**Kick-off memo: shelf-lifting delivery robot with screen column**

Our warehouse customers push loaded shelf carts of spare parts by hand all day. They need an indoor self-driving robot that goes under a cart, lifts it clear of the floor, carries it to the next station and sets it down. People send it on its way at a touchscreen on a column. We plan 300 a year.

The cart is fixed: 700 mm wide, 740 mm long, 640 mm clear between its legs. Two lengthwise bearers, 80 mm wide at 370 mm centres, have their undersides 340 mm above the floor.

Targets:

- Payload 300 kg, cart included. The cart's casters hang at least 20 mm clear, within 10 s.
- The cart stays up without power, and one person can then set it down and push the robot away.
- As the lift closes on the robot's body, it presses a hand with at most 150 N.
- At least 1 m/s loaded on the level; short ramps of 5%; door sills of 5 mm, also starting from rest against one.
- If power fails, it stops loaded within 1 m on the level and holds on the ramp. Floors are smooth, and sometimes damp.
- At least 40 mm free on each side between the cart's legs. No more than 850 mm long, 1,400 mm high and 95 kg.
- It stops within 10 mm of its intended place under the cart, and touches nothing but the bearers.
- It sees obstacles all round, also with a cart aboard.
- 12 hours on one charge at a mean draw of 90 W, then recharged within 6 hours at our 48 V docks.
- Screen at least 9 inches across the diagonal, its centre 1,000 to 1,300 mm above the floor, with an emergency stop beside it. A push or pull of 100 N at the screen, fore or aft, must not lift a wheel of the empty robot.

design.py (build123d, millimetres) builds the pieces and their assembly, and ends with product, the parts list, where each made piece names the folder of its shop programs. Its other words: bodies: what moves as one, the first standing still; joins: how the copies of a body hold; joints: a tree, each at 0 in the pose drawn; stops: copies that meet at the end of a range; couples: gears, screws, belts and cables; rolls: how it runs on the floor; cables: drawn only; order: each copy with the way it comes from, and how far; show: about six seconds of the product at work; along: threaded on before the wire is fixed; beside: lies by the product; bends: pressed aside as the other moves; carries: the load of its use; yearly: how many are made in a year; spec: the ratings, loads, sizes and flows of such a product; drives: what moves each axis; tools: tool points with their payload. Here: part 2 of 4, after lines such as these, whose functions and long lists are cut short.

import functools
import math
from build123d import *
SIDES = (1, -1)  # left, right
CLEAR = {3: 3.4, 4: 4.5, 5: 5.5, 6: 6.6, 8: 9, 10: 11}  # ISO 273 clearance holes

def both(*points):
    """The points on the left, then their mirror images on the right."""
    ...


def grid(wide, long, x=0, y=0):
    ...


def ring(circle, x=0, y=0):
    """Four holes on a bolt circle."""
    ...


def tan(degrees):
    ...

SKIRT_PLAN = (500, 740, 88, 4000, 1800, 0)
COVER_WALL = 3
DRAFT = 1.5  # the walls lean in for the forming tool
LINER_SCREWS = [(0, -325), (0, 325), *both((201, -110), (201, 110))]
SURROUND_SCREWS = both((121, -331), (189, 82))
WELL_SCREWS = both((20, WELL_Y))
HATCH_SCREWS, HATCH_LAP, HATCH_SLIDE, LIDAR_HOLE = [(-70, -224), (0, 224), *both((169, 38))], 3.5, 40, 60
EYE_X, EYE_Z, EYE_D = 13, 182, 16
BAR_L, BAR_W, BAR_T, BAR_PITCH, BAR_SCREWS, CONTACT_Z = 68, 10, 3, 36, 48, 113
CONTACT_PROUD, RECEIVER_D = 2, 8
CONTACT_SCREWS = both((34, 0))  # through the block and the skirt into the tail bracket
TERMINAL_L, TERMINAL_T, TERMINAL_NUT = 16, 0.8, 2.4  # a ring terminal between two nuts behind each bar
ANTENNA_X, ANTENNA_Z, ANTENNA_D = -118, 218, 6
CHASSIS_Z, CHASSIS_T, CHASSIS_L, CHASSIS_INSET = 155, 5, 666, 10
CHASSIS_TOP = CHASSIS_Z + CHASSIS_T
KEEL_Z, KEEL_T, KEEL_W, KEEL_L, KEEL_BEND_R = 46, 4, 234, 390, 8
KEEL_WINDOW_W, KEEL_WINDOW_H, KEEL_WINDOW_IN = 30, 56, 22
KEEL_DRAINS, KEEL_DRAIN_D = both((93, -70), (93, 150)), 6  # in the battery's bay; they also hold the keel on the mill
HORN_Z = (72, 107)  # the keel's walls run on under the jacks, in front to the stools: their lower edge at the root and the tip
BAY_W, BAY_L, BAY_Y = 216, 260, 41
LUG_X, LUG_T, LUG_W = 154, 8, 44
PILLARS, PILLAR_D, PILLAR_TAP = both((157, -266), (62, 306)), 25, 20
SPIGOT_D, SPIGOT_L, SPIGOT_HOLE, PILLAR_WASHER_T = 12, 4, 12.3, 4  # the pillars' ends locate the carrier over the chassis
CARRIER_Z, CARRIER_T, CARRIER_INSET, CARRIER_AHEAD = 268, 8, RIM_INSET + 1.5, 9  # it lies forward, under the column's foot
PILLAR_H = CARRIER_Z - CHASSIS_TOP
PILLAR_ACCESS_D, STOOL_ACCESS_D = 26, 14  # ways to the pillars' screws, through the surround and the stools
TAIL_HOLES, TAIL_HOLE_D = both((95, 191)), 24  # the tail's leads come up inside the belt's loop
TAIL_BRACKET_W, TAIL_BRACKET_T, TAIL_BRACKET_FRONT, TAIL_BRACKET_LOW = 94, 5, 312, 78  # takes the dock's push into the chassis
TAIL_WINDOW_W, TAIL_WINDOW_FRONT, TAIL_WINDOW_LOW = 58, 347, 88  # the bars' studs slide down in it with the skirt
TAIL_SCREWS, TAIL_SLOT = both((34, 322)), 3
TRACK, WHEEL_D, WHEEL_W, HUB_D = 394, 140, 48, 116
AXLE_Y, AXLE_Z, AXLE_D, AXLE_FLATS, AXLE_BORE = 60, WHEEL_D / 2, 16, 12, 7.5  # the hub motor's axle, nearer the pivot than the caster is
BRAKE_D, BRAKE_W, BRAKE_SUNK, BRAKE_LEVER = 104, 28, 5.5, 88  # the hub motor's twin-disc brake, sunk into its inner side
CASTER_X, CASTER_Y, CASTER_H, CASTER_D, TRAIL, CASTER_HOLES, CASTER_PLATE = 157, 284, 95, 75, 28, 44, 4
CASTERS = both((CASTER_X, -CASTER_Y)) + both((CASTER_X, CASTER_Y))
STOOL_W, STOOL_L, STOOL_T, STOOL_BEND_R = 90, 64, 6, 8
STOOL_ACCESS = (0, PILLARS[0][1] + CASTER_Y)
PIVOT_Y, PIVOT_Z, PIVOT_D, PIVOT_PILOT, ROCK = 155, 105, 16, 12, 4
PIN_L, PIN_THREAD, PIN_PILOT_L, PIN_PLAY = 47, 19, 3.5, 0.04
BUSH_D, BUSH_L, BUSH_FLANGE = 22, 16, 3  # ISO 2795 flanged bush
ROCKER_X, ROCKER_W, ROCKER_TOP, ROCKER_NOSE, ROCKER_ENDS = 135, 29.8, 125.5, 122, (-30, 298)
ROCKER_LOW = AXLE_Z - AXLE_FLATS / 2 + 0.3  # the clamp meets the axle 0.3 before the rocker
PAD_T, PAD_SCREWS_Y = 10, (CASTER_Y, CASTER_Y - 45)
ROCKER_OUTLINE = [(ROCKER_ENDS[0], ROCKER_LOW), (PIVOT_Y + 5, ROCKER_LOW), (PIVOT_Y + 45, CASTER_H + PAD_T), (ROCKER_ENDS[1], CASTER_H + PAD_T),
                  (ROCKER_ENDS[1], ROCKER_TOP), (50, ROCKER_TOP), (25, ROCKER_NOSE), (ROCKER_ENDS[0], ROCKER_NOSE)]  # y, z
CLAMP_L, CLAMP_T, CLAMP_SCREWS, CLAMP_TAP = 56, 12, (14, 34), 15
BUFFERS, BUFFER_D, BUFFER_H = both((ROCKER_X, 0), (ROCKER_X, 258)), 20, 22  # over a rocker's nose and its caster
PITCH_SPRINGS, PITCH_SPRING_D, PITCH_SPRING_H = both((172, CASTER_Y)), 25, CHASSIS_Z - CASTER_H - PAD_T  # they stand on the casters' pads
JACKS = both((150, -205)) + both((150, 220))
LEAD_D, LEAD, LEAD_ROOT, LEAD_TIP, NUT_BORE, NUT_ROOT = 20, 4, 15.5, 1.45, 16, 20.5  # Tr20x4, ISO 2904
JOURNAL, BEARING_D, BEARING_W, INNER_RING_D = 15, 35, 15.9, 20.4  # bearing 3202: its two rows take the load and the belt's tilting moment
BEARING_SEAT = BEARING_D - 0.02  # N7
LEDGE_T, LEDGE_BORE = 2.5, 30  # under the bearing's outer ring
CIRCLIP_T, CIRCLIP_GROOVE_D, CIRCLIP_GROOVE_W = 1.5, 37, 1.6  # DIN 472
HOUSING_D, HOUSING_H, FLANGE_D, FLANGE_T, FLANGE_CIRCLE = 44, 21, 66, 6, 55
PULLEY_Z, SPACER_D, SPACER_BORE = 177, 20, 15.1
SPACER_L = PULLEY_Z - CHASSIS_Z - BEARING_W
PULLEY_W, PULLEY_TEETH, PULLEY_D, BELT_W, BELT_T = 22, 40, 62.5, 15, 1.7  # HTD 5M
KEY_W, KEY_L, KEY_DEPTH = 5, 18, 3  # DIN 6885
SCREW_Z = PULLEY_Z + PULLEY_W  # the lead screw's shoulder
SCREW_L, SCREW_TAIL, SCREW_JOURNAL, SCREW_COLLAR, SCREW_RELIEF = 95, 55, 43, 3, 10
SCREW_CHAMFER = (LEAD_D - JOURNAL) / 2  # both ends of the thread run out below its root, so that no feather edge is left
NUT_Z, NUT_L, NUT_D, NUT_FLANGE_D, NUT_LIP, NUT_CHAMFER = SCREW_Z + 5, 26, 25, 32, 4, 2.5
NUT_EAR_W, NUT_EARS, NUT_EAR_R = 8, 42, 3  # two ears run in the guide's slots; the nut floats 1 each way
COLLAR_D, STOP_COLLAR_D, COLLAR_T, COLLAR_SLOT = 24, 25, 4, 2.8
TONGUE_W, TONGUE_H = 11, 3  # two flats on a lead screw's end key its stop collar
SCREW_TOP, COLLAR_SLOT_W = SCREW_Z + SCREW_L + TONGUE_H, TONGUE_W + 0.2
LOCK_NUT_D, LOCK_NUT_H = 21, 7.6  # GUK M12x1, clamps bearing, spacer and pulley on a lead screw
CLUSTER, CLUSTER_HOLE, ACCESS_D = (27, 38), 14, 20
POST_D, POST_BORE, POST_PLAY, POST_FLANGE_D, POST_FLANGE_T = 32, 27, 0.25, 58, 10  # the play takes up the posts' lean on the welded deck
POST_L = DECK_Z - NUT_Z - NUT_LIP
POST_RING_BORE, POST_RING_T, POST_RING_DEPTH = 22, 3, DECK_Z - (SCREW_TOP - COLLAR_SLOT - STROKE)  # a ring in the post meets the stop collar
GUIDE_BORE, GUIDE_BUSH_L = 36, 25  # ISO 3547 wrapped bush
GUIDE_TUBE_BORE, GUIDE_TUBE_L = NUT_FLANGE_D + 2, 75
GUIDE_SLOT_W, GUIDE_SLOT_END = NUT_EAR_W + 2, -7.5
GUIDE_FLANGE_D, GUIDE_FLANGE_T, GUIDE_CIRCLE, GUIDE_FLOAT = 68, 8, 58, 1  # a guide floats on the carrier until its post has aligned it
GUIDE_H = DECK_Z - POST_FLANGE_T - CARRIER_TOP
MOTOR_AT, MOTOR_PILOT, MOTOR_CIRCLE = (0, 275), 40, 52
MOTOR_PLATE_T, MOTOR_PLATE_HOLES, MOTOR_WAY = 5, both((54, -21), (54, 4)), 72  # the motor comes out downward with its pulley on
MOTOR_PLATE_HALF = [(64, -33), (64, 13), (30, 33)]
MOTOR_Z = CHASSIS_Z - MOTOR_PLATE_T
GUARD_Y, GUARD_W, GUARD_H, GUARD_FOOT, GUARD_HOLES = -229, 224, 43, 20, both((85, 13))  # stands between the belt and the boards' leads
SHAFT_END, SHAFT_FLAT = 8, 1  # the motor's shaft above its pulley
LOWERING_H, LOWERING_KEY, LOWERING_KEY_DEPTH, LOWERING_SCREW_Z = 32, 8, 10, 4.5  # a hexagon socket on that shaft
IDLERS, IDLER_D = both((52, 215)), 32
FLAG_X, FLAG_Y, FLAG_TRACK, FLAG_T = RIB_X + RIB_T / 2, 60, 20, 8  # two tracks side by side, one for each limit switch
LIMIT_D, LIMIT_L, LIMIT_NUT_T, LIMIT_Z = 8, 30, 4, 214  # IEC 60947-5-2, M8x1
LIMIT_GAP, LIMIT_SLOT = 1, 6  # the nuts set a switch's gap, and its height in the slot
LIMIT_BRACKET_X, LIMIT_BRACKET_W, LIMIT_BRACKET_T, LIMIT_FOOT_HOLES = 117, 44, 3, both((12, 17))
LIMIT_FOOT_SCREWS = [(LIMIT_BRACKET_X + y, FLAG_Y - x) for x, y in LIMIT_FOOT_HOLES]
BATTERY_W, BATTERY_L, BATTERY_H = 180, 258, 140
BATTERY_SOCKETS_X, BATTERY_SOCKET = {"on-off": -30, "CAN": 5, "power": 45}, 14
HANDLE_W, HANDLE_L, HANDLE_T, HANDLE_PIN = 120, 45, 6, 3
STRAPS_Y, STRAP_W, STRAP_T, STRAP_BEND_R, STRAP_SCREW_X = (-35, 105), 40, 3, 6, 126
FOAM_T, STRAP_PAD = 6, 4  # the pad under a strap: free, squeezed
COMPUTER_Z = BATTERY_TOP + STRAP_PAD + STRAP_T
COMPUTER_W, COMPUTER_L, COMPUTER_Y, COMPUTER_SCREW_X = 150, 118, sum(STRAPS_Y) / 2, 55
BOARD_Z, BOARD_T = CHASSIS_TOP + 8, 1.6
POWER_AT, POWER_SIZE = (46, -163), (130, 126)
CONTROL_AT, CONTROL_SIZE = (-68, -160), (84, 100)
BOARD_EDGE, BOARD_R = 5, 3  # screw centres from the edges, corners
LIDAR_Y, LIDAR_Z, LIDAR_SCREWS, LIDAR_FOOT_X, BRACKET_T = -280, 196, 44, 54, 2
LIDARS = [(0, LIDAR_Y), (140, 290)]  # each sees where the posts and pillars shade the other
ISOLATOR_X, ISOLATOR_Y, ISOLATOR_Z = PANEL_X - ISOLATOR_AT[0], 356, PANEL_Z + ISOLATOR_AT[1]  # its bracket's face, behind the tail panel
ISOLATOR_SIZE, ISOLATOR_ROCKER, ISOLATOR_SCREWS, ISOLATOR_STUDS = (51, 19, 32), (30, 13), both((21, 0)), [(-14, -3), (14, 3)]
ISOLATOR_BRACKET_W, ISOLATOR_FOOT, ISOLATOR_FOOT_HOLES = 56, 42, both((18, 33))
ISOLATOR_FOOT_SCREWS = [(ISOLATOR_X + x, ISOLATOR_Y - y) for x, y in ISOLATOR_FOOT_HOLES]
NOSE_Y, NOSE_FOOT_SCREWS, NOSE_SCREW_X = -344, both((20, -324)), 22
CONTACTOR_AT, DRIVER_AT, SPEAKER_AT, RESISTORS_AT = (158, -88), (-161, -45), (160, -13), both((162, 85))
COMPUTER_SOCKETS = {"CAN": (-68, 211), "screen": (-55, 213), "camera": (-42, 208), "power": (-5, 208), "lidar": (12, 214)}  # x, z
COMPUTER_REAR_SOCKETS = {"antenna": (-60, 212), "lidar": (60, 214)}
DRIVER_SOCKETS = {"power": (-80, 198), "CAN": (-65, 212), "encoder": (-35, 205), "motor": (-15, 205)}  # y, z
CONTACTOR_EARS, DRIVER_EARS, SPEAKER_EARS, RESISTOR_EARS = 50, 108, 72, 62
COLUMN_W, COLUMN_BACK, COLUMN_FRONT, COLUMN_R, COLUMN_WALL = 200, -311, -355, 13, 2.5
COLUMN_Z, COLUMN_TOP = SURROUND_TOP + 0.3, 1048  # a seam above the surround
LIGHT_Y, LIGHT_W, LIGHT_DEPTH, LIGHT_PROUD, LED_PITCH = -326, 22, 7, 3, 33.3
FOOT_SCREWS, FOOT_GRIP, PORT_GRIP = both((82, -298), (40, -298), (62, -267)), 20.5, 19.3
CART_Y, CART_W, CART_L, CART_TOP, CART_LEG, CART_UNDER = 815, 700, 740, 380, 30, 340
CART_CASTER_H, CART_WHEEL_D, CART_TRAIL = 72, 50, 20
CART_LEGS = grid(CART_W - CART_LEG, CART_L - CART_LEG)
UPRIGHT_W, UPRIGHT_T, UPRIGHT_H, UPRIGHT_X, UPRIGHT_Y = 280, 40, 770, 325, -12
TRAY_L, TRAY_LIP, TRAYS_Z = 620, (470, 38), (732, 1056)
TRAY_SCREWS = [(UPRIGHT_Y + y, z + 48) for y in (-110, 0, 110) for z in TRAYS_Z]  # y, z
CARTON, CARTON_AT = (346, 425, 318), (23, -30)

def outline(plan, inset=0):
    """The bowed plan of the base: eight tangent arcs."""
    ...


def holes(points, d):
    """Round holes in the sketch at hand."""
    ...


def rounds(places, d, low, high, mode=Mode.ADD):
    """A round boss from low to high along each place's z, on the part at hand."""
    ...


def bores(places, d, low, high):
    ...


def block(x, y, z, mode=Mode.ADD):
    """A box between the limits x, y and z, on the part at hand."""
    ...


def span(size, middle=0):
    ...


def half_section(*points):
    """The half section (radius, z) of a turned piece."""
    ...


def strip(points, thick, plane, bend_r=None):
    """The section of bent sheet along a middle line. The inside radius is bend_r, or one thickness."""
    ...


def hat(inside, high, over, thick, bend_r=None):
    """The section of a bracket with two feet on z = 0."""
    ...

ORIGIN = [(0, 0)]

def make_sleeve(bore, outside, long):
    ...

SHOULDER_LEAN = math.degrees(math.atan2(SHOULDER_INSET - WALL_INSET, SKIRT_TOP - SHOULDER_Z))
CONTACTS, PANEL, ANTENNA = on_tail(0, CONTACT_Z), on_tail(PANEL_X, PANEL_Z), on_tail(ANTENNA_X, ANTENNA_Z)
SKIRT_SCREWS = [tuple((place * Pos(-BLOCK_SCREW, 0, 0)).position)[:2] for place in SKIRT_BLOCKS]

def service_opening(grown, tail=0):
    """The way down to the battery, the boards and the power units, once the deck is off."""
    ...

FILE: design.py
# ================================================================ the cart and its load

def cart_table():
    with BuildPart() as part:
        block(span(CART_W), span(CART_L), (CART_TOP - 25, CART_TOP))
        fillet(part.edges().filter_by(Axis.Z), 3)
        block(span(CART_W - 2 * CART_LEG), span(CART_L - 2 * CART_LEG), (0, CART_TOP - 2), Mode.SUBTRACT)
        with BuildSketch(Plane.XY.offset(CART_CASTER_H)), Locations(*CART_LEGS):
            RectangleRounded(CART_LEG, CART_LEG, 3)
        extrude(amount=CART_TOP - 25 - CART_CASTER_H)
        for x, y in CART_LEGS:
            block(span(62, x), span(48, y), (CART_CASTER_H, CART_CASTER_H + 3))
            for inward in ((-x, 0, 0), (0, -y, 0)):  # gussets
                with BuildSketch(Plane((x, y, CART_TOP - 25), inward, Vector(inward).cross(Vector(0, 0, 1)))):
                    Polygon((10, 0), (10, -45), (15, -45), (24, -22), (55, -8), (55, 0), align=None)
                extrude(amount=11, both=True)
        for side in SIDES:  # the bearers that the deck lifts
            block(span(80, side * 185), span(CART_L - 10), (CART_UNDER, CART_TOP - 2))
            block(span(76, side * 185), span(CART_L - 10), (CART_UNDER + 2, CART_TOP - 2), Mode.SUBTRACT)
    return part.part


def cart_upright():
    with BuildPart() as part:
        block(span(UPRIGHT_T), span(UPRIGHT_W), (0, UPRIGHT_H))
        fillet(part.edges().filter_by(Axis.X).group_by(Axis.Z)[-1], 22)
        fillet(part.edges().filter_by(Axis.X, reverse=True).filter_by_position(Axis.Z, 1, UPRIGHT_H), 5)
        offset(amount=-1, openings=part.faces().sort_by(Axis.Z)[0])
    return part.part


def cart_tray(lips):
    wide = 2 * UPRIGHT_X - UPRIGHT_T
    with BuildPart() as part:
        with BuildSketch():
            RectangleRounded(wide, TRAY_L, 65)
        extrude(amount=2)
        for side in lips:
            with BuildSketch(Plane.XZ.offset(side * (TRAY_L / 2 - 1))) as lip:
                Rectangle(*TRAY_LIP, align=(Align.CENTER, Align.MIN))
                fillet(lip.vertices().group_by(Axis.Y)[-1], 10)
        for side in SIDES:
            with BuildSketch(Plane.YZ.offset(side * (wide / 2 - 1))):
                Trapezoid(TRAY_L - 140, 65, 35, align=(Align.CENTER, Align.MIN))
        extrude(amount=1, both=True)
    return part.part


def make_shelf_cart():
    with BuildPart() as part:
        add(cart_table())
        with Locations(*[(side * UPRIGHT_X, UPRIGHT_Y, CART_TOP) for side in SIDES]):
            add(cart_upright())
        for z, lips in zip(TRAYS_Z, (SIDES[:1], SIDES)):  # the lower tray without its rear rail
            add(Pos(0, UPRIGHT_Y, z) * cart_tray(lips))
        bores(both((UPRIGHT_X - 12, UPRIGHT_Y)), 8, CART_TOP - 2, CART_TOP)  # drains
        with Locations(Plane.YZ):
            bores(TRAY_SCREWS, 6, -UPRIGHT_X, UPRIGHT_X)
    return part.part


def make_cart_caster():
    axle = Location((0, CART_TRAIL, CART_WHEEL_D / 2), (0, 90, 0))
    with BuildPart() as part:
        rounds([axle], CART_WHEEL_D, -11, 11)
        fillet(part.edges().filter_by(GeomType.CIRCLE), 5)
        rounds([axle], 8, -17, 17)
        block(span(60), span(46), (CART_CASTER_H - 2, CART_CASTER_H))
        rounds(ORIGIN, 40, CART_CASTER_H - 14, CART_CASTER_H - 2)
        with BuildSketch(Plane.YZ.offset(12), Plane.YZ.offset(-14)):
            Polygon((-14, 59), (CART_TRAIL - 7, 19), (CART_TRAIL + 7, 19), (CART_TRAIL + 2, 59), align=None)
        extrude(amount=2)
        block(span(24), (10, 62), (56, 59))  # brake pedal
    return part.part


def make_carton():
    with BuildPart() as part:
        block(span(CARTON[0]), span(CARTON[1]), (0, CARTON[2]))
        block(span(CARTON[0] - 4), span(CARTON[1] - 4), (2, CARTON[2] - 2), Mode.SUBTRACT)
        block(span(1), span(CARTON[1] - 4), (2, CARTON[2]), Mode.SUBTRACT)  # where the flaps meet
    return part.part


# ================================================================ frame

def ears(at, pitch):
    return [(at[0], at[1] + side * pitch / 2) for side in SIDES]


def board_holes(size, at=(0, 0)):
    return grid(size[0] - 2 * BOARD_EDGE, size[1] - 2 * BOARD_EDGE, *at)


FLANGE_SCREWS = [at for jack in JACKS for at in ring(FLANGE_CIRCLE, *jack)]
GUIDE_SCREWS = [at for jack in JACKS for at in ring(GUIDE_CIRCLE, *jack)]
MOTOR_PLATE_SCREWS = [(MOTOR_AT[0] + x, MOTOR_AT[1] + y) for x, y in MOTOR_PLATE_HOLES]
LIDAR_BASE_SCREWS = [at for lidar in LIDARS for at in grid(LIDAR_SCREWS, LIDAR_SCREWS, *lidar)]
STRAP_SCREWS = [at for y in STRAPS_Y for at in both((STRAP_SCREW_X, y))]
BOARD_SCREWS = board_holes(POWER_SIZE, POWER_AT) + board_holes(CONTROL_SIZE, CONTROL_AT)
UNIT_SCREWS = [*ears(CONTACTOR_AT, CONTACTOR_EARS), *ears(DRIVER_AT, DRIVER_EARS), *ears(SPEAKER_AT, SPEAKER_EARS),
               *[hole for at in RESISTORS_AT for hole in ears(at, RESISTOR_EARS)],
               *[(x + side * LIDAR_FOOT_X, y) for x, y in LIDARS for side in SIDES], *NOSE_FOOT_SCREWS, *[(x, GUARD_Y - y) for x, y in GUARD_HOLES]]


def make_chassis_plate():
    with BuildPart() as part:
        with BuildSketch():
            add(outline(SKIRT_PLAN, CHASSIS_INSET))
            Rectangle(SKIRT_PLAN[0], CHASSIS_L, mode=Mode.INTERSECT)
            with Locations((0, BAY_Y)):
                RectangleRounded(BAY_W, BAY_L, 8, mode=Mode.SUBTRACT)
            with Locations(*IDLERS):
                SlotCenterToCenter(12, CLEAR[10], rotation=90, mode=Mode.SUBTRACT)
            holes(JACKS, HOUSING_D + 0.5)
            holes([MOTOR_AT], MOTOR_WAY)
            holes(TAIL_HOLES, TAIL_HOLE_D)
            holes(LIDAR_BASE_SCREWS, 9)  # for a driver to the lidars' screws
            holes(PILLARS, SPIGOT_HOLE)
            holes(SKIRT_SCREWS, CLEAR[5])
            for size, points in CHASSIS_TAPS.items():
                holes(points, size)
        extrude(amount=CHASSIS_T)
    return part.part


CHASSIS_TAPS = {3: BOARD_SCREWS, 4: UNIT_SCREWS + LIMIT_FOOT_SCREWS + ISOLATOR_FOOT_SCREWS + LINER_SCREWS + HATCH_SCREWS,
                5: FLANGE_SCREWS + STRAP_SCREWS, 6: BUFFERS + PITCH_SPRINGS + MOTOR_PLATE_SCREWS + TAIL_SCREWS}


def channel(wide, high, thick, bend_r):
    x = (wide - thick) / 2
    return strip([(-x, high), (-x, thick / 2), (x, thick / 2), (x, high)], thick, Plane.XZ, bend_r)


def make_keel():
    with BuildPart() as windows:  # the wheels' cables rise and fall in them
        with BuildSketch(Plane.YZ):
            RectangleRounded(KEEL_WINDOW_W, 2 * KEEL_WINDOW_H, 8)
        extrude(amount=KEEL_W, both=True)
        with BuildSketch(), Locations(*both((KEEL_W / 2, 0))):
            RectangleRounded(2 * KEEL_WINDOW_IN, KEEL_WINDOW_W, 8)
        extrude(amount=2 * KEEL_WINDOW_H, both=True, mode=Mode.INTERSECT)
    root, tip = KEEL_L / 2, CASTER_Y - STOOL_L / 2
    with BuildPart() as part:
        extrude(channel(KEEL_W, CHASSIS_Z - KEEL_Z, KEEL_T, KEEL_BEND_R), tip, both=True)
        with BuildSketch(Plane.YZ):
            Polygon((root, 0), (tip, 0), (tip, HORN_Z[1] - KEEL_Z), (root, HORN_Z[0] - KEEL_Z), align=None)
            mirror(about=Plane.YZ)
        extrude(amount=KEEL_W, both=True, mode=Mode.SUBTRACT)
        bores([Location((0, PIVOT_Y, PIVOT_Z - KEEL_Z), (0, 90, 0))], PIVOT_PILOT, -KEEL_W, KEEL_W)
        add(Pos(0, AXLE_Y, 0) * windows.part, mode=Mode.SUBTRACT)
        bores(KEEL_DRAINS, KEEL_DRAIN_D, 0, KEEL_T)
    return part.part


def make_bulkhead():
    with BuildPart() as part:
        block(span(KEEL_W - 2 * KEEL_T - 0.4), (0, CHASSIS_Z - KEEL_Z - KEEL_T - 0.3), (0, KEEL_T))
        chamfer(part.edges().filter_by(Axis.Z), 8)
    return part.part


def make_pivot_lug():
    with BuildPart() as part:
        with BuildSketch() as sketch:
            Polygon((-19, -20), (19, -20), (LUG_W / 2, CHASSIS_Z - PIVOT_Z), (-LUG_W / 2, CHASSIS_Z - PIVOT_Z), align=None)
            fillet(sketch.vertices().group_by(Axis.Y)[0], 14)
            holes(ORIGIN, PIVOT_D)
        extrude(amount=LUG_T)
    return part.part


def make_caster_stool():
    with BuildPart() as part:
        extrude(channel(STOOL_W, CHASSIS_Z - CASTER_H, STOOL_T, STOOL_BEND_R), STOOL_L / 2, both=True)
        bores(grid(CASTER_HOLES, CASTER_HOLES), 6, 0, STOOL_T)
        bores([STOOL_ACCESS], STOOL_ACCESS_D, 0, STOOL_T)
    return part.part


def make_pillar():
    with BuildPart() as part:
        rounds(ORIGIN, SPIGOT_D, -SPIGOT_L, PILLAR_H + SPIGOT_L)
        chamfer(part.edges().filter_by(GeomType.CIRCLE), 0.5)
        rounds(ORIGIN, PILLAR_D, 0, PILLAR_H)
        ends = [Pos(0, 0, -SPIGOT_L), Location((0, 0, PILLAR_H + SPIGOT_L), (180, 0, 0))]
        bores(ends, 8, 0, PILLAR_TAP)
        bores(ends, 6.8, 0, PILLAR_TAP + 4)
    return part.part


BEHIND_CONTACTS = CONTACTS * Pos(0, 0, -COVER_WALL - TAIL_BRACKET_W ** 2 / (8 * SKIRT_PLAN[4]) - 0.01)  # where the tail bracket's edges meet the bowed skirt


def make_tail_bracket():
    """A foot on the chassis plate at z = 0, and a wall that leans with the skirt and backs the ends of the charging bars."""
    t, face = TAIL_BRACKET_T, Pos(0, 0, -CHASSIS_TOP) * BEHIND_CONTACTS
    middle = (face * Pos(0, 0, -t / 2)).position
    wall = [(middle.Y - (z - middle.Z) * tan(DRAFT), z) for z in (t / 2, TAIL_BRACKET_LOW - CHASSIS_TOP)]
    with BuildPart() as part:
        extrude(strip([(TAIL_BRACKET_FRONT, t / 2), *wall], t, Plane.YZ), TAIL_BRACKET_W / 2, both=True)
        block(span(TAIL_WINDOW_W), (TAIL_WINDOW_FRONT, middle.Y), (-t, t), Mode.SUBTRACT)
        with Locations(face):
            block(span(TAIL_WINDOW_W), (TAIL_WINDOW_LOW - CONTACT_Z, CHASSIS_TOP + 2 * t - CONTACT_Z), (-2 * t, t), Mode.SUBTRACT)
            bores(CONTACT_SCREWS, 3, -t, 0)
        with BuildSketch():
            with Locations(*TAIL_SCREWS):
                SlotCenterToCenter(TAIL_SLOT, CLEAR[6] + 0.4, rotation=90)
            with Locations(LINER_SCREWS[1]):
                Circle(6)
        extrude(amount=t, mode=Mode.SUBTRACT)
    return part.part


CARRIER_TAPS = {4: SURROUND_SCREWS + WELL_SCREWS, 6: FOOT_SCREWS}


def make_carrier():
    with BuildPart() as part:
        with BuildSketch():
            with Locations((0, -CARRIER_AHEAD)):
                add(outline(SKIRT_PLAN, CARRIER_INSET))
            add(service_opening(HATCH_LAP + 1.5, HATCH_SLIDE), mode=Mode.SUBTRACT)
            holes(JACKS, HOUSING_D + GUIDE_FLOAT)
            holes(GUIDE_SCREWS, CLEAR[5] + GUIDE_FLOAT)
            holes(PILLARS, SPIGOT_HOLE)
            for size, points in CARRIER_TAPS.items():
                holes(points, size)
        extrude(amount=CARRIER_T)
    return part.part


# ================================================================ wheels and suspension

def rocker_profile():
    with BuildSketch() as sketch:
        Polygon(*[(y - PIVOT_Y, z - PIVOT_Z) for y, z in ROCKER_OUTLINE], align=None)
        columns = sketch.vertices().group_by(Axis.X)
        fillet([v for column in columns[1:-1] for v in column], 40)
        columns = sketch.vertices().group_by(Axis.X)
        fillet(columns[0] + columns[-1], 2)
    return sketch.sketch


def make_rocker():
    """Built about its pivot. It is symmetric across its width, so one piece serves both sides."""
    with BuildPart() as part:
        extrude(Plane.YZ * rocker_profile(), ROCKER_W / 2, both=True)
        bores([Plane.YZ], BUSH_D, *span(ROCKER_W))
        chamfer(part.edges().filter_by(GeomType.CIRCLE).filter_by(lambda edge: abs(edge.radius - BUSH_D / 2) < 0.01), 0.5)
        with Locations((0, -PIVOT_Y, -PIVOT_Z)):
            block(span(ROCKER_W), span(AXLE_D + 0.2, AXLE_Y), (0, AXLE_Z + AXLE_FLATS / 2), Mode.SUBTRACT)
            bores(grid(*CLAMP_SCREWS, 0, AXLE_Y), 6, ROCKER_LOW, ROCKER_LOW + CLAMP_TAP)
            bores(grid(*CLAMP_SCREWS, 0, AXLE_Y), 5, ROCKER_LOW, ROCKER_LOW + CLAMP_TAP + 3)
            bores([(0, y) for y in PAD_SCREWS_Y], CLEAR[8], CASTER_H, ROCKER_TOP)
    return part.part


def make_pivot_pin():
    """z = 0 is the shoulder that the nut draws against the keel."""
    r, pilot = (PIVOT_D - PIN_PLAY) / 2, (PIVOT_PILOT - PIN_PLAY) / 2
    with BuildPart() as part:
        revolve(half_section((0, -PIN_THREAD), (4, -PIN_THREAD), (5, 1 - PIN_THREAD), (5, -6), (3.9, -6), (3.9, -PIN_PILOT_L), (pilot - 0.5, -PIN_PILOT_L),
                             (pilot, 0.5 - PIN_PILOT_L), (pilot, 0), (r - 0.3, 0), (r, 0.5), (r, PIN_L - 1), (r - 1, PIN_L), (0, PIN_L)), Axis.Z)
        bores(ORIGIN, 8, PIN_L - 12, PIN_L)
        with BuildSketch(Plane.XY.offset(PIN_L)):
            RegularPolygon(4.05, 6, major_radius=False)  # for an 8 mm key
        extrude(amount=-8, mode=Mode.SUBTRACT)
    return part.part

def make_rocker_bush():
    with BuildPart() as part:
        rounds(ORIGIN, BUSH_D + 0.04, -BUSH_L + BUSH_FLANGE, 0)
        rounds(ORIGIN, BUSH_D + 6, 0, BUSH_FLANGE)
        bores(ORIGIN, PIVOT_D, -BUSH_L, BUSH_FLANGE)
    return part.part


def make_axle_clamp():
    with BuildPart() as part:
        with BuildSketch():
            RectangleRounded(ROCKER_W - 1, CLAMP_L, 4)
            holes(grid(*CLAMP_SCREWS), CLEAR[6])
        extrude(amount=CLAMP_T)
    return part.part


PAD_TAPS = {6: grid(CASTER_HOLES, CASTER_HOLES), 8: [(ROCKER_X - CASTER_X, y - CASTER_Y) for y in PAD_SCREWS_Y]}


def make_caster_pad():
    with BuildPart() as part:
        with BuildSketch() as sketch:
            Polygon((-36, -59), (2, -59), (32, -32), (32, 32), (-36, 32), align=None)
            fillet(sketch.vertices(), 5)
            for size, points in PAD_TAPS.items():
                holes(points, size)
        extrude(amount=PAD_T)
    return part.part


def make_buffer(d, high):
    with BuildPart() as part:
        rounds(ORIGIN, d, -high, 0)
        rounds(ORIGIN, 6, 0, 8)
    return part.part


def make_hub_stator():
    """Axle, wound core and built-in driver; z runs outward from the wheel's middle."""
    seat = ROCKER_X - TRACK / 2
    with BuildPart() as part:
        rounds(ORIGIN, AXLE_D, *span(ROCKER_W, seat))
        block(span(AXLE_FLATS), span(AXLE_D), span(ROCKER_W, seat), Mode.INTERSECT)
        rounds(ORIGIN, 22, seat + ROCKER_W / 2, 20)
        rounds(ORIGIN, 102, -13, 17)
        bores(ORIGIN, AXLE_BORE, seat - ROCKER_W, -10)
    return part.part


def make_hub_rotor():
    half, lip = WHEEL_W / 2, BRAKE_D / 2 + 2
    sunk = BRAKE_SUNK + 0.5 - half
    with BuildPart() as part:
        revolve(half_section((11.05, sunk), (lip, sunk), (lip, -half), (HUB_D / 2, -half), (HUB_D / 2, half), (50, half), (48, half - 2), (22, half - 2), (20, half), (0, half),
                             (0, 21), (11.05, 21), (11.05, 17.2), (20, 17.2), (20, 18.5), (51.6, 18.5), (51.6, -14.5), (20, -14.5), (20, -13.2), (11.05, -13.2)), Axis.Z)
    return part.part


def make_hub_brake():
    """Fast on the axle. Its springs press two lined discs until its coil, or the latching lever, frees the wheel; the lever opens a switch."""
    face = BRAKE_SUNK - WHEEL_W / 2
    with BuildPart() as part:
        rounds(ORIGIN, BRAKE_D, face - BRAKE_W, face)
        chamfer(part.edges().group_by(Axis.Z)[0], 2)
        with BuildSketch(Plane.XY.offset(face - BRAKE_W / 2)), Locations((0, BRAKE_LEVER / 2)):
            SlotOverall(BRAKE_LEVER, 14, rotation=90)
        extrude(amount=-4)
        block(span(20), (BRAKE_D / 2 - 2, BRAKE_D / 2 + 12), (face - BRAKE_W + 3, face - BRAKE_W / 2 - 4))  # the lever's switch
        bores(ORIGIN, 22, face - BRAKE_W, face)
    return part.part


def make_drive_tyre():
    with BuildPart() as part:
        Cylinder(WHEEL_D / 2, WHEEL_W)
        fillet(part.edges().filter_by(GeomType.CIRCLE), 11)
        Cylinder(HUB_D / 2, WHEEL_W, mode=Mode.SUBTRACT)
    return part.part


def make_caster_plate():
    with BuildPart() as part:
        with BuildSketch():
            RectangleRounded(CASTER_HOLES + 16, CASTER_HOLES + 16, 7)
            holes(grid(CASTER_HOLES, CASTER_HOLES), CLEAR[6])
        extrude(amount=-CASTER_PLATE)
        rounds(ORIGIN, 42, -7, 0)  # ball race
        rounds(ORIGIN, 12, -30, 0)  # king pin
        rounds(ORIGIN, 15, -33, -30)
    return part.part


def make_caster_fork():
    """The body between the twin wheels; z = 0 is the top of the caster."""
    axle = CASTER_D / 2 - CASTER_H
    with BuildPart() as part:
        with BuildSketch(Plane.YZ):
            with Locations((-TRAIL, axle)):
                Circle(CASTER_D / 2 - 3)
            Polygon((-TRAIL, axle - 30), (16, -48), (16, -12), (-14, -12), (-TRAIL - 14, axle + 31), align=None)
        extrude(amount=9.8, both=True)
        revolve(half_section((0, -7.1), (23, -7.1), (23, -15), (20, -18), (0, -18)), Axis.Z)
        bores(ORIGIN, 12.1, -30, 0)
        bores(ORIGIN, 15.4, -33.2, -29.9)
        bores([Location((0, -TRAIL, axle), (0, 90, 0))], 10.1, -10, 10)
    return part.part


def make_caster_wheels():
    """Two wheels with domed caps on one axle."""
    r = CASTER_D / 2
    with BuildPart() as part:
        revolve(half_section((0, 0), (5, 0), (5, 10), (14, 10), (14, 11), (r, 11), (r, 31), (r - 8, 31), (r - 9, 33), (14, 35), (0, 35.5)), Axis.Z)
        fillet(part.edges().filter_by(GeomType.CIRCLE).group_by(SortBy.RADIUS)[-1], 5)
        mirror(about=Plane.XY)
    return part.part


# ================================================================ lift

def lead_groove(root, crest, z):
    """One turn of the trapezoidal groove, from its root radius to past its crest."""
    mouth = LEAD_TIP / 2 + abs(crest - root) * tan(15)
    with BuildPart() as part:
        section = half_section((root, z - LEAD_TIP / 2), (crest, z - mouth), (crest, z + mouth), (root, z + LEAD_TIP / 2))
        sweep(section, Edge.make_helix(LEAD, LEAD, root, (0, 0, z)), is_frenet=True)
    return part.part


def keyway(z):
    with BuildSketch(Plane.YZ.offset(JOURNAL / 2 - KEY_DEPTH)) as sketch, Locations((0, z)):
        SlotOverall(KEY_L, KEY_W, rotation=90)
    return sketch.sketch


def make_lead_screw():
    """z = 0 is the shoulder that stands on the pulley."""
    r, j = LEAD_D / 2, JOURNAL / 2
    with BuildPart() as part:
        revolve(half_section((0, -SCREW_TAIL), (5, -SCREW_TAIL), (6, 1 - SCREW_TAIL), (6, -SCREW_JOURNAL - 2), (5.2, -SCREW_JOURNAL - 2), (5.2, -SCREW_JOURNAL),
                             (j - 0.5, -SCREW_JOURNAL), (j, 0.5 - SCREW_JOURNAL), (j, 0), (COLLAR_D / 2, 0), (COLLAR_D / 2, SCREW_COLLAR), (j, SCREW_COLLAR),
                             (j, SCREW_RELIEF), (r, SCREW_RELIEF + SCREW_CHAMFER), (r, SCREW_L - SCREW_CHAMFER), (j, SCREW_L), (0, SCREW_L)), Axis.Z)
        groove = lead_groove(LEAD_ROOT / 2, r + 0.5, NUT_Z - SCREW_Z)
        for turn in range(SCREW_L // LEAD + 1):
            add(Pos(0, 0, turn * LEAD) * groove, mode=Mode.SUBTRACT, clean=False)
        extrude(keyway(-PULLEY_W / 2), KEY_W, mode=Mode.SUBTRACT)
        with BuildSketch(Plane.XY.offset(SCREW_L)):
            Circle(j)
            Rectangle(JOURNAL, TONGUE_W, mode=Mode.INTERSECT)
        extrude(amount=TONGUE_H)
        with Locations((0, 0, SCREW_L + TONGUE_H)):
            bores(ORIGIN, 6, -14, 0)
            bores(ORIGIN, 5, -17, 0)
    return part.part


def nut_flange():
    with BuildSketch() as sketch:
        Rectangle(NUT_EARS + 4, NUT_EAR_W)
        Circle(NUT_FLANGE_D / 2)
        fillet(sketch.vertices().filter_by_position(Axis.X, *span(NUT_FLANGE_D)), NUT_EAR_R)
    return sketch.sketch


def make_lift_nut():
    """The post only stands on the flange: the nut lifts the deck, but can't pull it down."""
    r, core = NUT_D / 2, NUT_BORE / 2
    with BuildPart() as part:
        revolve(half_section((core + NUT_CHAMFER, 0), (NUT_EARS / 2, 0), (NUT_EARS / 2, NUT_LIP), (r, NUT_LIP), (r, NUT_L - 1), (r - 1, NUT_L),
                             (core + NUT_CHAMFER, NUT_L), (core, NUT_L - NUT_CHAMFER), (core, NUT_CHAMFER)), Axis.Z)
        extrude(nut_flange(), NUT_L, mode=Mode.INTERSECT)
        groove = lead_groove(NUT_ROOT / 2, NUT_BORE / 2 - 0.5, -1.5 * LEAD)
        for turn in range(NUT_L // LEAD + 3):
            add(Pos(0, 0, turn * LEAD) * groove, mode=Mode.SUBTRACT, clean=False)
    return part.part


def make_lift_post():
    """z = 0 is the face under the deck."""
    r, bore, ring_r, under = (POST_D - POST_PLAY) / 2, POST_BORE / 2, POST_RING_BORE / 2, -POST_RING_DEPTH - POST_RING_T
    with BuildPart() as part:
        revolve(half_section((bore, 0), (POST_FLANGE_D / 2, 0), (POST_FLANGE_D / 2, -POST_FLANGE_T), (r, -POST_FLANGE_T), (r, 0.5 - POST_L), (r - 0.5, -POST_L),
                             (bore, -POST_L), (bore, under), (ring_r, under), (ring_r, -POST_RING_DEPTH), (bore, -POST_RING_DEPTH)), Axis.Z)
        bores(grid(*CLUSTER), 5, -POST_FLANGE_T, 0)
    return part.part


def make_bearing_housing():
    """z = 0 is the ledge that the bearing stands on."""
    r, seat = HOUSING_D / 2, BEARING_SEAT / 2
    with BuildPart() as part:
        revolve(half_section((LEDGE_BORE / 2, -LEDGE_T), (r - 0.5, -LEDGE_T), (r, 0.5 - LEDGE_T), (r, CHASSIS_T), (FLANGE_D / 2, CHASSIS_T), (FLANGE_D / 2, CHASSIS_T + FLANGE_T),
                             (r, CHASSIS_T + FLANGE_T), (r, HOUSING_H), (seat + 0.5, HOUSING_H), (seat, HOUSING_H - 0.5), (seat, 0), (LEDGE_BORE / 2, 0)), Axis.Z)
        bores(ORIGIN, CIRCLIP_GROOVE_D, BEARING_W, BEARING_W + CIRCLIP_GROOVE_W)
        bores(ring(FLANGE_CIRCLE), CLEAR[5], 0, HOUSING_H)
    return part.part


def make_circlip():
    with BuildPart() as part:
        with BuildSketch():
            Circle(CIRCLIP_GROOVE_D / 2)
            holes(ORIGIN, CIRCLIP_GROOVE_D - 6.8)
            with Locations(*both((5.5, 13.5))):
                Circle(2.6)
                Circle(1.25, mode=Mode.SUBTRACT)
            Rectangle(6.4, CIRCLIP_GROOVE_D, align=(Align.CENTER, Align.MIN), mode=Mode.SUBTRACT)
        extrude(amount=CIRCLIP_T)
    return part.part


def make_pulley_spacer():
    return make_sleeve(SPACER_BORE, SPACER_D, SPACER_L)


def make_guide_housing():
    """A flange on the carrier at z = 0, a seat for the post's bush, and a slotted tube that keeps the nut from turning."""
    r, bore, seat = HOUSING_D / 2, GUIDE_TUBE_BORE / 2, GUIDE_H - GUIDE_BUSH_L - 1
    with BuildPart() as part:
        revolve(half_section((bore + 1, -GUIDE_TUBE_L), (r - 1, -GUIDE_TUBE_L), (r, 1 - GUIDE_TUBE_L), (r, 0),
                             (GUIDE_FLANGE_D / 2, 0), (GUIDE_FLANGE_D / 2, GUIDE_FLANGE_T), (r, GUIDE_FLANGE_T),
                             (r, GUIDE_H), (GUIDE_BORE / 2 + 0.5, GUIDE_H), (GUIDE_BORE / 2, GUIDE_H - 0.5), (GUIDE_BORE / 2, seat), (bore, seat), (bore, 1 - GUIDE_TUBE_L)), Axis.Z)
        with BuildSketch(Plane.YZ):
            SlotCenterPoint((0, -GUIDE_TUBE_L), (0, GUIDE_SLOT_END), GUIDE_SLOT_W)
        extrude(amount=r, both=True, mode=Mode.SUBTRACT)
        bores(ring(GUIDE_CIRCLE), 5, 0, GUIDE_FLANGE_T)
    return part.part


def make_jack_lock_nut():
    with BuildPart() as part:
        add(make_sleeve(12, LOCK_NUT_D, LOCK_NUT_H))
        with Locations((0, 0, LOCK_NUT_H / 2)), PolarLocations(LOCK_NUT_D / 2, 4):
            Box(3, 3, LOCK_NUT_H, mode=Mode.SUBTRACT)
    return part.part


def make_stop_collar():
    """z = 0 is the floor of its slot, which takes the lead screw's tongue: a hard stop can't turn it."""
    with BuildPart() as part:
        rounds(ORIGIN, STOP_COLLAR_D, -COLLAR_SLOT, COLLAR_T)
        block(span(STOP_COLLAR_D), span(COLLAR_SLOT_W), (-COLLAR_SLOT, 0), Mode.SUBTRACT)
        bores(ORIGIN, CLEAR[6], 0, COLLAR_T)
    return part.part


def make_motor_plate():
    with BuildPart() as part:
        with BuildSketch() as sketch:
            Polygon(*MOTOR_PLATE_HALF, *[(-x, y) for x, y in MOTOR_PLATE_HALF[::-1]], align=None)
            fillet(sketch.vertices(), 5)
            holes(ORIGIN, MOTOR_PILOT + 0.5)
            holes(ring(MOTOR_CIRCLE), CLEAR[5])
            holes(MOTOR_PLATE_HOLES, CLEAR[6])
        extrude(amount=MOTOR_PLATE_T)
    return part.part


def make_idler_spacer():
    return make_sleeve(10.5, COLLAR_D, PULLEY_Z - CHASSIS_TOP)


def make_key():
    with BuildPart() as part:
        extrude(keyway(0), KEY_W)
    return part.part


def make_pulley():
    rim = (PULLEY_W - BELT_W) / 2 - 1
    with BuildPart() as part:
        with BuildSketch():
            Circle(PULLEY_D / 2)
            with PolarLocations(PULLEY_D / 2 - 0.6, PULLEY_TEETH):
                Circle(1.55, mode=Mode.SUBTRACT)
        extrude(amount=PULLEY_W)
        rounds([(0, 0, 0), (0, 0, PULLEY_W - rim)], PULLEY_D + 5.5, 0, rim)
        bores(ORIGIN, JOURNAL, 0, PULLEY_W)
        block((0, JOURNAL / 2 + 2.3), span(KEY_W), (0, PULLEY_W), Mode.SUBTRACT)
    return part.part


def belt_loop(out):
    """The belt's run, anticlockwise, so far outside the pulleys' teeth; it passes inside the idlers."""
    pulley, idler = PULLEY_D / 2 + out, out - BELT_T - IDLER_D / 2
    wheels = [(Vector(at), r) for at, r in ((JACKS[0], pulley), (JACKS[2], pulley), (IDLERS[0], idler), (MOTOR_AT, pulley),
                                            (IDLERS[1], idler), (JACKS[3], pulley), (JACKS[1], pulley))]
    normals = [(b - a).normalized().rotate(Axis.Z, -math.degrees(math.acos((ra - rb) / (b - a).length)))
               for (a, ra), (b, rb) in zip(wheels, wheels[1:] + wheels[:1])]
    with BuildSketch() as sketch:
        with BuildLine():
            for k, (centre, r) in enumerate(wheels):
                Line(wheels[k - 1][0] + normals[k - 1] * wheels[k - 1][1], centre + normals[k - 1] * r)
                TangentArc(centre + normals[k - 1] * r, centre + normals[k] * r, tangent=normals[k - 1].rotate(Axis.Z, 90))
        make_face()
    return sketch.sketch


def make_belt():
    with BuildPart() as part:
        extrude(belt_loop(BELT_T) - belt_loop(0), BELT_W / 2, both=True)
    return part.part


def make_idler_hub():
    with BuildPart() as part:
        rounds(ORIGIN, 18, 0, PULLEY_W)
        rounds(ORIGIN, 22, 4, PULLEY_W - 4)
        bores(ORIGIN, 10.2, 0, PULLEY_W)
    return part.part


def make_idler_roller():
    with BuildPart() as part:
        rounds(ORIGIN, IDLER_D, 1, PULLEY_W - 1)
        bores(ORIGIN, 19, 0, PULLEY_W)
        bores(ORIGIN, 22.1, 3.9, PULLEY_W - 3.9)
    return part.part


def make_lift_motor():
    """Planetary gearbox, flat brushless motor and encoder, hanging from the flange at z = 0."""
    with BuildPart() as part:
        rounds(ORIGIN, MOTOR_PILOT, 0, 4)
        rounds(ORIGIN, 62, -44, 0)
        rounds(ORIGIN, 90, -82, -44)
        rounds(ORIGIN, 44, -92, -82)
        bores(ORIGIN, 20.1, -24, 4)
        bores(ORIGIN, 36.4, -34.1, -23.9)
        bores(ring(MOTOR_CIRCLE), 5, -12, 0)
    return part.part


def make_lift_motor_shaft():
    seat, top = PULLEY_Z - MOTOR_Z, SCREW_Z - MOTOR_Z
    with BuildPart() as part:
        rounds(ORIGIN, 36, -34, -24)  # planet carrier
        rounds(ORIGIN, 20, -24, seat)
        rounds(ORIGIN, JOURNAL, seat, top + SHAFT_END)
        extrude(keyway(seat + PULLEY_W / 2), KEY_W, mode=Mode.SUBTRACT)
        block(span(JOURNAL), (-JOURNAL, SHAFT_FLAT - JOURNAL / 2), (top, top + SHAFT_END), Mode.SUBTRACT)
    return part.part


def make_lowering_socket():
    """Keeps the motor's pulley. Without power, a flat ratchet put into the scanner's slot from the tail winds the deck down by it."""
    with BuildPart() as part:
        add(make_sleeve(LOWERING_KEY, COLLAR_D, LOWERING_H))
        bores(ORIGIN, SPACER_BORE, 0, SHAFT_END + 1)
        with BuildSketch(Plane.XY.offset(LOWERING_H)):
            RegularPolygon(LOWERING_KEY / 2 + 0.05, 6, major_radius=False)
        extrude(amount=-LOWERING_KEY_DEPTH, mode=Mode.SUBTRACT)
        bores([Location((0, 0, LOWERING_SCREW_Z), (90, 0, 0))], 5, 0, COLLAR_D)
    return part.part


def angle_bracket(foot, high, wide, t=BRACKET_T):
    """A wall whose face is y = 0, with a foot toward +y."""
    with BuildPart() as part:
        extrude(strip([(foot, t / 2), (t / 2, t / 2), (t / 2, high)], t, Plane.YZ), wide / 2, both=True)
    return part.part


def make_belt_guard():
    with BuildPart() as part:
        add(angle_bracket(GUARD_FOOT, GUARD_H, GUARD_W))
        fillet(part.edges().filter_by(Axis.Y).group_by(Axis.Z)[-1], 5)
        bores(GUARD_HOLES, 5, 0, BRACKET_T)
    return part.part


def make_switch_bracket():
    with BuildPart() as part:
        add(angle_bracket(25, LIMIT_Z + 12 - CHASSIS_TOP, LIMIT_BRACKET_W, LIMIT_BRACKET_T))
        bores(LIMIT_FOOT_HOLES, CLEAR[4], 0, LIMIT_BRACKET_T)
        with BuildSketch(Plane.XZ), Locations(*both((FLAG_TRACK / 2, LIMIT_Z - CHASSIS_TOP))):
            SlotCenterToCenter(LIMIT_SLOT, LIMIT_D + 0.4, rotation=90)
        extrude(amount=-LIMIT_BRACKET_T, mode=Mode.SUBTRACT)
    return part.part


def make_limit_switch():
    """A threaded barrel; its face is z = 0."""
    with BuildPart() as part:
        rounds(ORIGIN, LIMIT_D, 0, LIMIT_L)
    return part.part


# ================================================================ electrics

def make_battery():
    with BuildPart() as part:
        block(span(BATTERY_W), span(BATTERY_L), (0, BATTERY_H))
        fillet(part.edges().filter_by(Axis.Z), 6)
        chamfer(part.edges().group_by(Axis.Z)[0], 4)
        for x in BATTERY_SOCKETS_X.values():
            block(span(30, x), span(16, BATTERY_SOCKET - BATTERY_L / 2), (BATTERY_H, BATTERY_H + BATTERY_SOCKET))
        for side in SIDES:  # the handle's eyes
            block(span(10, side * (HANDLE_W / 2 - 15.2)), span(14), (BATTERY_H, BATTERY_H + HANDLE_T))
        bores([Location((0, 0, BATTERY_H + HANDLE_T / 2), (0, 90, 0))], HANDLE_PIN + 0.1, *span(HANDLE_W))
    return part.part


def make_battery_handle():
    with BuildPart() as part:
        with BuildSketch():
            RectangleRounded(HANDLE_W, 2 * HANDLE_L, 16)
            RectangleRounded(HANDLE_W - 20, 2 * HANDLE_L - 20, 6, mode=Mode.SUBTRACT)
            Rectangle(HANDLE_W, HANDLE_L, align=(Align.CENTER, Align.MIN), mode=Mode.SUBTRACT)
            with Locations(*both((HANDLE_W / 2 - 5, 0))):
                Rectangle(10, HANDLE_T)
        extrude(amount=HANDLE_T)
        fillet(part.edges().filter_by(Axis.X).group_by(Axis.Y)[-1], HANDLE_T / 2 - 0.1)
        rounds(across(HANDLE_W / 2, 0, HANDLE_T / 2, -1), HANDLE_PIN, 0, 20)
    return part.part


def make_battery_strap():
    with BuildPart() as part:
        extrude(hat(BATTERY_W + 2, COMPUTER_Z - CHASSIS_TOP, 2 * STRAP_SCREW_X + 18, STRAP_T, STRAP_BEND_R), STRAP_W / 2, both=True)
        bores(both((STRAP_SCREW_X, 0)), 6, 0, STRAP_T)
        bores(both((COMPUTER_SCREW_X, 0)), 3, 0, COMPUTER_Z)
    return part.part


def make_strap_pad():
    with BuildPart() as part:
        block(span(BATTERY_W - 10), span(STRAP_W - 4), (0, FOAM_T))
    return part.part


def sockets(plane, points):
    """The keyed shrouds of a unit's sockets, on the part at hand."""
    with Locations(plane), Locations(*points):
        block(span(11), span(10), (0, 3))
        block(span(9), span(7), (0, 3), Mode.SUBTRACT)
        block(span(2), (0, 4.5), (0, 3), Mode.SUBTRACT)


def make_computer():
    with BuildPart() as part:
        block(span(COMPUTER_W), span(COMPUTER_L), (0, 28))
        with Locations((0, 0, 28)), GridLocations(8, 0, 17, 1):
            Box(4, COMPUTER_L, 10, mode=Mode.SUBTRACT)  # cooling fins
        sockets(Plane.XZ.offset(COMPUTER_L / 2), [(x, z - COMPUTER_Z) for x, z in COMPUTER_SOCKETS.values()])
        sockets(Plane.XZ.rotated((0, 0, 180)).offset(COMPUTER_L / 2), [(-x, z - COMPUTER_Z) for x, z in COMPUTER_REAR_SOCKETS.values()])
        block(span(130), span(STRAPS_Y[1] - STRAPS_Y[0] + 16), (0, 3))
        bores(grid(2 * COMPUTER_SCREW_X, STRAPS_Y[1] - STRAPS_Y[0]), CLEAR[3], 0, 3)
    return part.part


def bare_board(size):
    with BuildPart() as part:
        with BuildSketch():
            RectangleRounded(*size, BOARD_R)
            holes(board_holes(size), 3.2)
        extrude(amount=BOARD_T)
    return part.part


def make_power_board():
    return bare_board(POWER_SIZE)


def make_controller_board():
    return bare_board(CONTROL_SIZE)


def eared_foot(wide, pitch):
    with BuildSketch() as sketch:
        RectangleRounded(wide, pitch + 12, 4)
        holes(ears((0, 0), pitch), CLEAR[4])
    return sketch.sketch


def make_contactor():
    with BuildPart() as part:
        extrude(eared_foot(20, CONTACTOR_EARS), BRACKET_T)
        rounds(ORIGIN, 38, 0, 40)
        rounds(ears((0, 0), 18), 9, 40, 48)  # main terminals
    return part.part


def make_lift_driver():
    with BuildPart() as part:
        extrude(eared_foot(28, DRIVER_EARS), BRACKET_T)
        block(span(28), span(DRIVER_EARS - 14), (0, 58))
        sockets(Plane.YZ.offset(14), [(y - DRIVER_AT[1], z - CHASSIS_TOP) for y, z in DRIVER_SOCKETS.values()])
        with Locations((-14, 0, 32)), GridLocations(0, 8, 1, 10):
            Box(10, 4, 54, mode=Mode.SUBTRACT)  # cooling fins
    return part.part


def make_braking_resistor():
    with BuildPart() as part:
        extrude(eared_foot(28, RESISTOR_EARS), BRACKET_T)
        block(span(22), span(RESISTOR_EARS - 14), (0, 16))
        with Locations((0, 0, 16)), GridLocations(4, 0, 5, 1):
            Box(2, RESISTOR_EARS, 5, mode=Mode.SUBTRACT)
    return part.part


def make_speaker():
    with BuildPart() as part:
        extrude(eared_foot(24, SPEAKER_EARS), BRACKET_T)
        block(span(32), span(SPEAKER_EARS - 14), (0, 18))
        with BuildSketch(Plane.XY.offset(18)):
            SlotOverall(44, 24, rotation=90)
        extrude(amount=-3, mode=Mode.SUBTRACT)
    return part.part


def make_lidar_bracket():
    with BuildPart() as part:
        extrude(hat(76, LIDAR_Z - CHASSIS_TOP, 2 * LIDAR_FOOT_X + 16, BRACKET_T), 30, both=True)
        bores(both((LIDAR_FOOT_X, 0)), 5, 0, BRACKET_T)
        bores(grid(LIDAR_SCREWS, LIDAR_SCREWS), CLEAR[3], 0, LIDAR_Z)
    return part.part


def make_lidar():
    with BuildPart() as part:
        with BuildSketch():
            RectangleRounded(60, 60, 8)
        extrude(amount=30)
        revolve(half_section((0, 30), (27, 30), (27, 44), (24, 63), (22, 65), (0, 65)), Axis.Z)
        bores(grid(LIDAR_SCREWS, LIDAR_SCREWS), 3, 0, 8)
    return part.part


def make_nose_bracket():
    with BuildPart() as part:
        add(angle_bracket(30, EYE_Z + 10 - CHASSIS_TOP, 60))
        with Locations((0, -NOSE_Y)):
            bores(NOSE_FOOT_SCREWS, CLEAR[4], 0, BRACKET_T)
            bores(LINER_SCREWS[:1], 12, 0, BRACKET_T)
        with Locations(Plane.XZ):
            bores(both((NOSE_SCREW_X, EYE_Z - CHASSIS_TOP)), CLEAR[3], -BRACKET_T, 0)
    return part.part


def make_nose_sensor():
    with BuildPart() as part:
        block(span(54), span(20), (0, 12))
        rounds(both((EYE_X, 0)), EYE_D + 4, 12, 19.3)
        bores(both((EYE_X, 0)), 9, 18, 20)
        bores(both((NOSE_SCREW_X, 0)), 3, 0, 8)
    return part.part


def make_isolator_bracket():
    """Hangs by its foot under the chassis plate, so that the heavy leads stay on the frame when the skirt comes off."""
    drop = CHASSIS_Z - ISOLATOR_Z
    with BuildPart() as part:
        add(angle_bracket(ISOLATOR_FOOT, drop + 13, ISOLATOR_BRACKET_W))
        bores(ISOLATOR_FOOT_HOLES, 5, 0, BRACKET_T)
        with BuildSketch(Plane.XZ), Locations((0, drop)):
            RectangleRounded(ISOLATOR_ROCKER[0] + 1.5, ISOLATOR_ROCKER[1] + 1.5, 1)
            with Locations(*ISOLATOR_SCREWS):
                Circle(CLEAR[3] / 2)
        extrude(amount=-BRACKET_T, mode=Mode.SUBTRACT)
    return part.part


def make_battery_isolator():
    """Its face is z = 0, with the rocker in front and two studs behind."""
    (wide, high, deep), half = ISOLATOR_SIZE, ISOLATOR_ROCKER[0] / 2
    with BuildPart() as part:
        block(span(wide), span(high), (-deep, 0))
        with BuildSketch(Plane.XZ):
            Polygon((-half, 0), (half, 0), (half, 3), (0, 3.5), (-half, 6), align=None)
        extrude(amount=ISOLATOR_ROCKER[1] / 2, both=True)
        rounds(ISOLATOR_STUDS, 5, -deep - 6, -deep)
        bores(ISOLATOR_SCREWS, 3, -6, 0)
    return part.part


def make_panel_fitting(thread, deep, recess):
    """A threaded barrel with a rim, on a panel's face at z = 0."""
    with BuildPart() as part:
        rounds(ORIGIN, thread + 4, 0, 2)
        chamfer(part.edges().group_by(Axis.Z)[-1], 0.8)
        rounds(ORIGIN, thread, -deep, 0)
        bores(ORIGIN, thread - 3, 2 - recess, 2)
    return part.part


def make_antenna():
    with BuildPart() as part:
        rounds(ORIGIN, ANTENNA_D, -10, 0)
        rounds(ORIGIN, 10, 0, 10)
        rounds([Location((0, 0, 6), (SHOULDER_LEAN - 90, 0, 0))], 6, 0, 20)
    return part.part


def make_grommet(hole, wall):
    with BuildPart() as part:
        rounds(ORIGIN, hole, 0, wall)
        rounds([(0, 0, -1.5), (0, 0, wall)], hole + 4, 0, 1.5)
        bores(ORIGIN, hole - 3, -1.5, wall + 1.5)
    return part.part


def make_tie_mount():
    """A square base, and the tie that is drawn round the cables."""
    with BuildPart() as part:
        block(span(21), span(21), (0, 1.5))
        with BuildSketch(Plane.XZ), Locations((0, 7.5)):
            RectangleRounded(21, 15, 4)
            RectangleRounded(18, 12, 2.5, mode=Mode.SUBTRACT)
        extrude(amount=2, both=True)
    return part.part


def make_ring_terminal():
    with BuildPart() as part:
        rounds(ORIGIN, 7, 0, TERMINAL_T)
        block((-TERMINAL_L / 2 - 2, 0), span(3), (0, TERMINAL_T))
        rounds([Location((0, 0, 2.2), (0, -90, 0))], 4, TERMINAL_L / 2, TERMINAL_L)
        bores(ORIGIN, 3.2, 0, TERMINAL_T)
    return part.part


def make_wifi_antenna():
    with BuildPart() as part:
        block(span(46), span(12), (0, 1))
    return part.part


def make_dock_receiver():
    with BuildPart() as part:
        rounds(ORIGIN, RECEIVER_D, -10, CONTACT_PROUD + 1)
    return part.part


# ================================================================ standard fasteners

CAP_HEAD = {3: 5.5, 4: 7, 5: 8.5, 6: 10, 8: 13, 10: 16}
BUTTON_HEAD = {3: 5.7, 4: 7.6, 5: 9.5, 6: 10.5, 8: 14}
KEY_SIZE = {3: 2, 4: 2.5, 5: 3, 6: 4, 8: 5, 10: 6}


def make_screw(kind, d, long):
    """ISO4762 cap, ISO7380 button, ISO10642 countersunk or ISO4017 hexagon head; ISO4026 has none."""
    with BuildPart() as part:
        rounds(ORIGIN, d, -long, 0)
        if kind == "ISO4762":
            rounds(ORIGIN, CAP_HEAD[d], 0, d)
        elif kind == "ISO7380":
            revolve(half_section((0, 0), (BUTTON_HEAD[d] / 2, 0), (0.475 * BUTTON_HEAD[d], 0.2 * d), (0.4 * d, 0.55 * d), (0, 0.55 * d)), Axis.Z)
        elif kind == "ISO10642":
            revolve(half_section((0, 0), (1.12 * d, 0), (0, -1.12 * d)), Axis.Z)
        elif kind == "ISO4017":
            with BuildSketch():
                RegularPolygon(CAP_HEAD[d] / 2, 6, major_radius=False)
            extrude(amount=2 * d / 3)
        if kind != "ISO4017":
            with BuildSketch(Plane.XY.offset(part.part.bounding_box().max.Z)):
                RegularPolygon(KEY_SIZE[d] * (0.625 if kind == "ISO4762" else 0.5), 6, major_radius=False)
            extrude(amount=-0.4 * d, mode=Mode.SUBTRACT)
    return part.part


def make_nut(d, flats, high):
    with BuildPart() as part:
        with BuildSketch():
            RegularPolygon(flats / 2, 6, major_radius=False)
            holes(ORIGIN, d)
        extrude(amount=high)
    return part.part


STUD_L, STANDOFF_TAP = 6, 8


def make_standoff(d, high):
    with BuildPart() as part:
        with BuildSketch():
            RegularPolygon(CAP_HEAD[d] / 2, 6, major_radius=False)
        extrude(amount=high)
        rounds(ORIGIN, d, -STUD_L, 0)
        bores(ORIGIN, d, max(high - STANDOFF_TAP, 1), high)
    return part.part


def make_insert(d, long):
    with BuildPart() as part:
        rounds(ORIGIN, d + 1, -long, 0)
        bores(ORIGIN, d, -long, 0)
    return part.part


# ================================================================ where every copy stands

def up(points, z):
    return [Pos(x, y, z) for x, y in points]


def down(points, z):
    return [Location((x, y, z), (180, 0, 0)) for x, y in points]


def across(x, y, z, way=1):
    """Left and right, with the piece's z outward (way = 1) or inward."""
    return [Location((side * x, y, z), (0, 90 * side * way, 0)) for side in SIDES]


def on(place, points, z, flip=False):
    return [place * spot for spot in (down if flip else up)(points, z)]


CART = Pos(0, CART_Y, 0)
LIGHTS = [Location((side * (COLUMN_W / 2 - LIGHT_DEPTH), LIGHT_Y, COLUMN_Z), (0, 0, 90 - 90 * side)) for side in SIDES]
KEEL_INSIDE = KEEL_W / 2 - KEEL_T
CLAMP_Z = AXLE_Z - AXLE_FLATS / 2 - CLAMP_T
CASTER_SCREWS = [at for caster in CASTERS for at in grid(CASTER_HOLES, CASTER_HOLES, *caster)]
BAR_STUDS, BAR_SEAT = grid(BAR_SCREWS, BAR_PITCH), -COVER_WALL - 0.2

TERMINALS = on(CONTACTS, BAR_STUDS[:2], BAR_SEAT - TERMINAL_NUT, True)
LIMITS = [Location((FLAG_X + FLAG_T + LIMIT_GAP, FLAG_Y - side * FLAG_TRACK / 2, LIMIT_Z), (0, 90, 0)) for side in SIDES]  # bottom, top
LIMIT_SEAT = LIMIT_BRACKET_X - LIMITS[0].position.X
ISOLATOR = Location((ISOLATOR_X, ISOLATOR_Y - BRACKET_T, ISOLATOR_Z), (-90, 0, 0))
CROSSWISE = Rot(0, 0, 90)
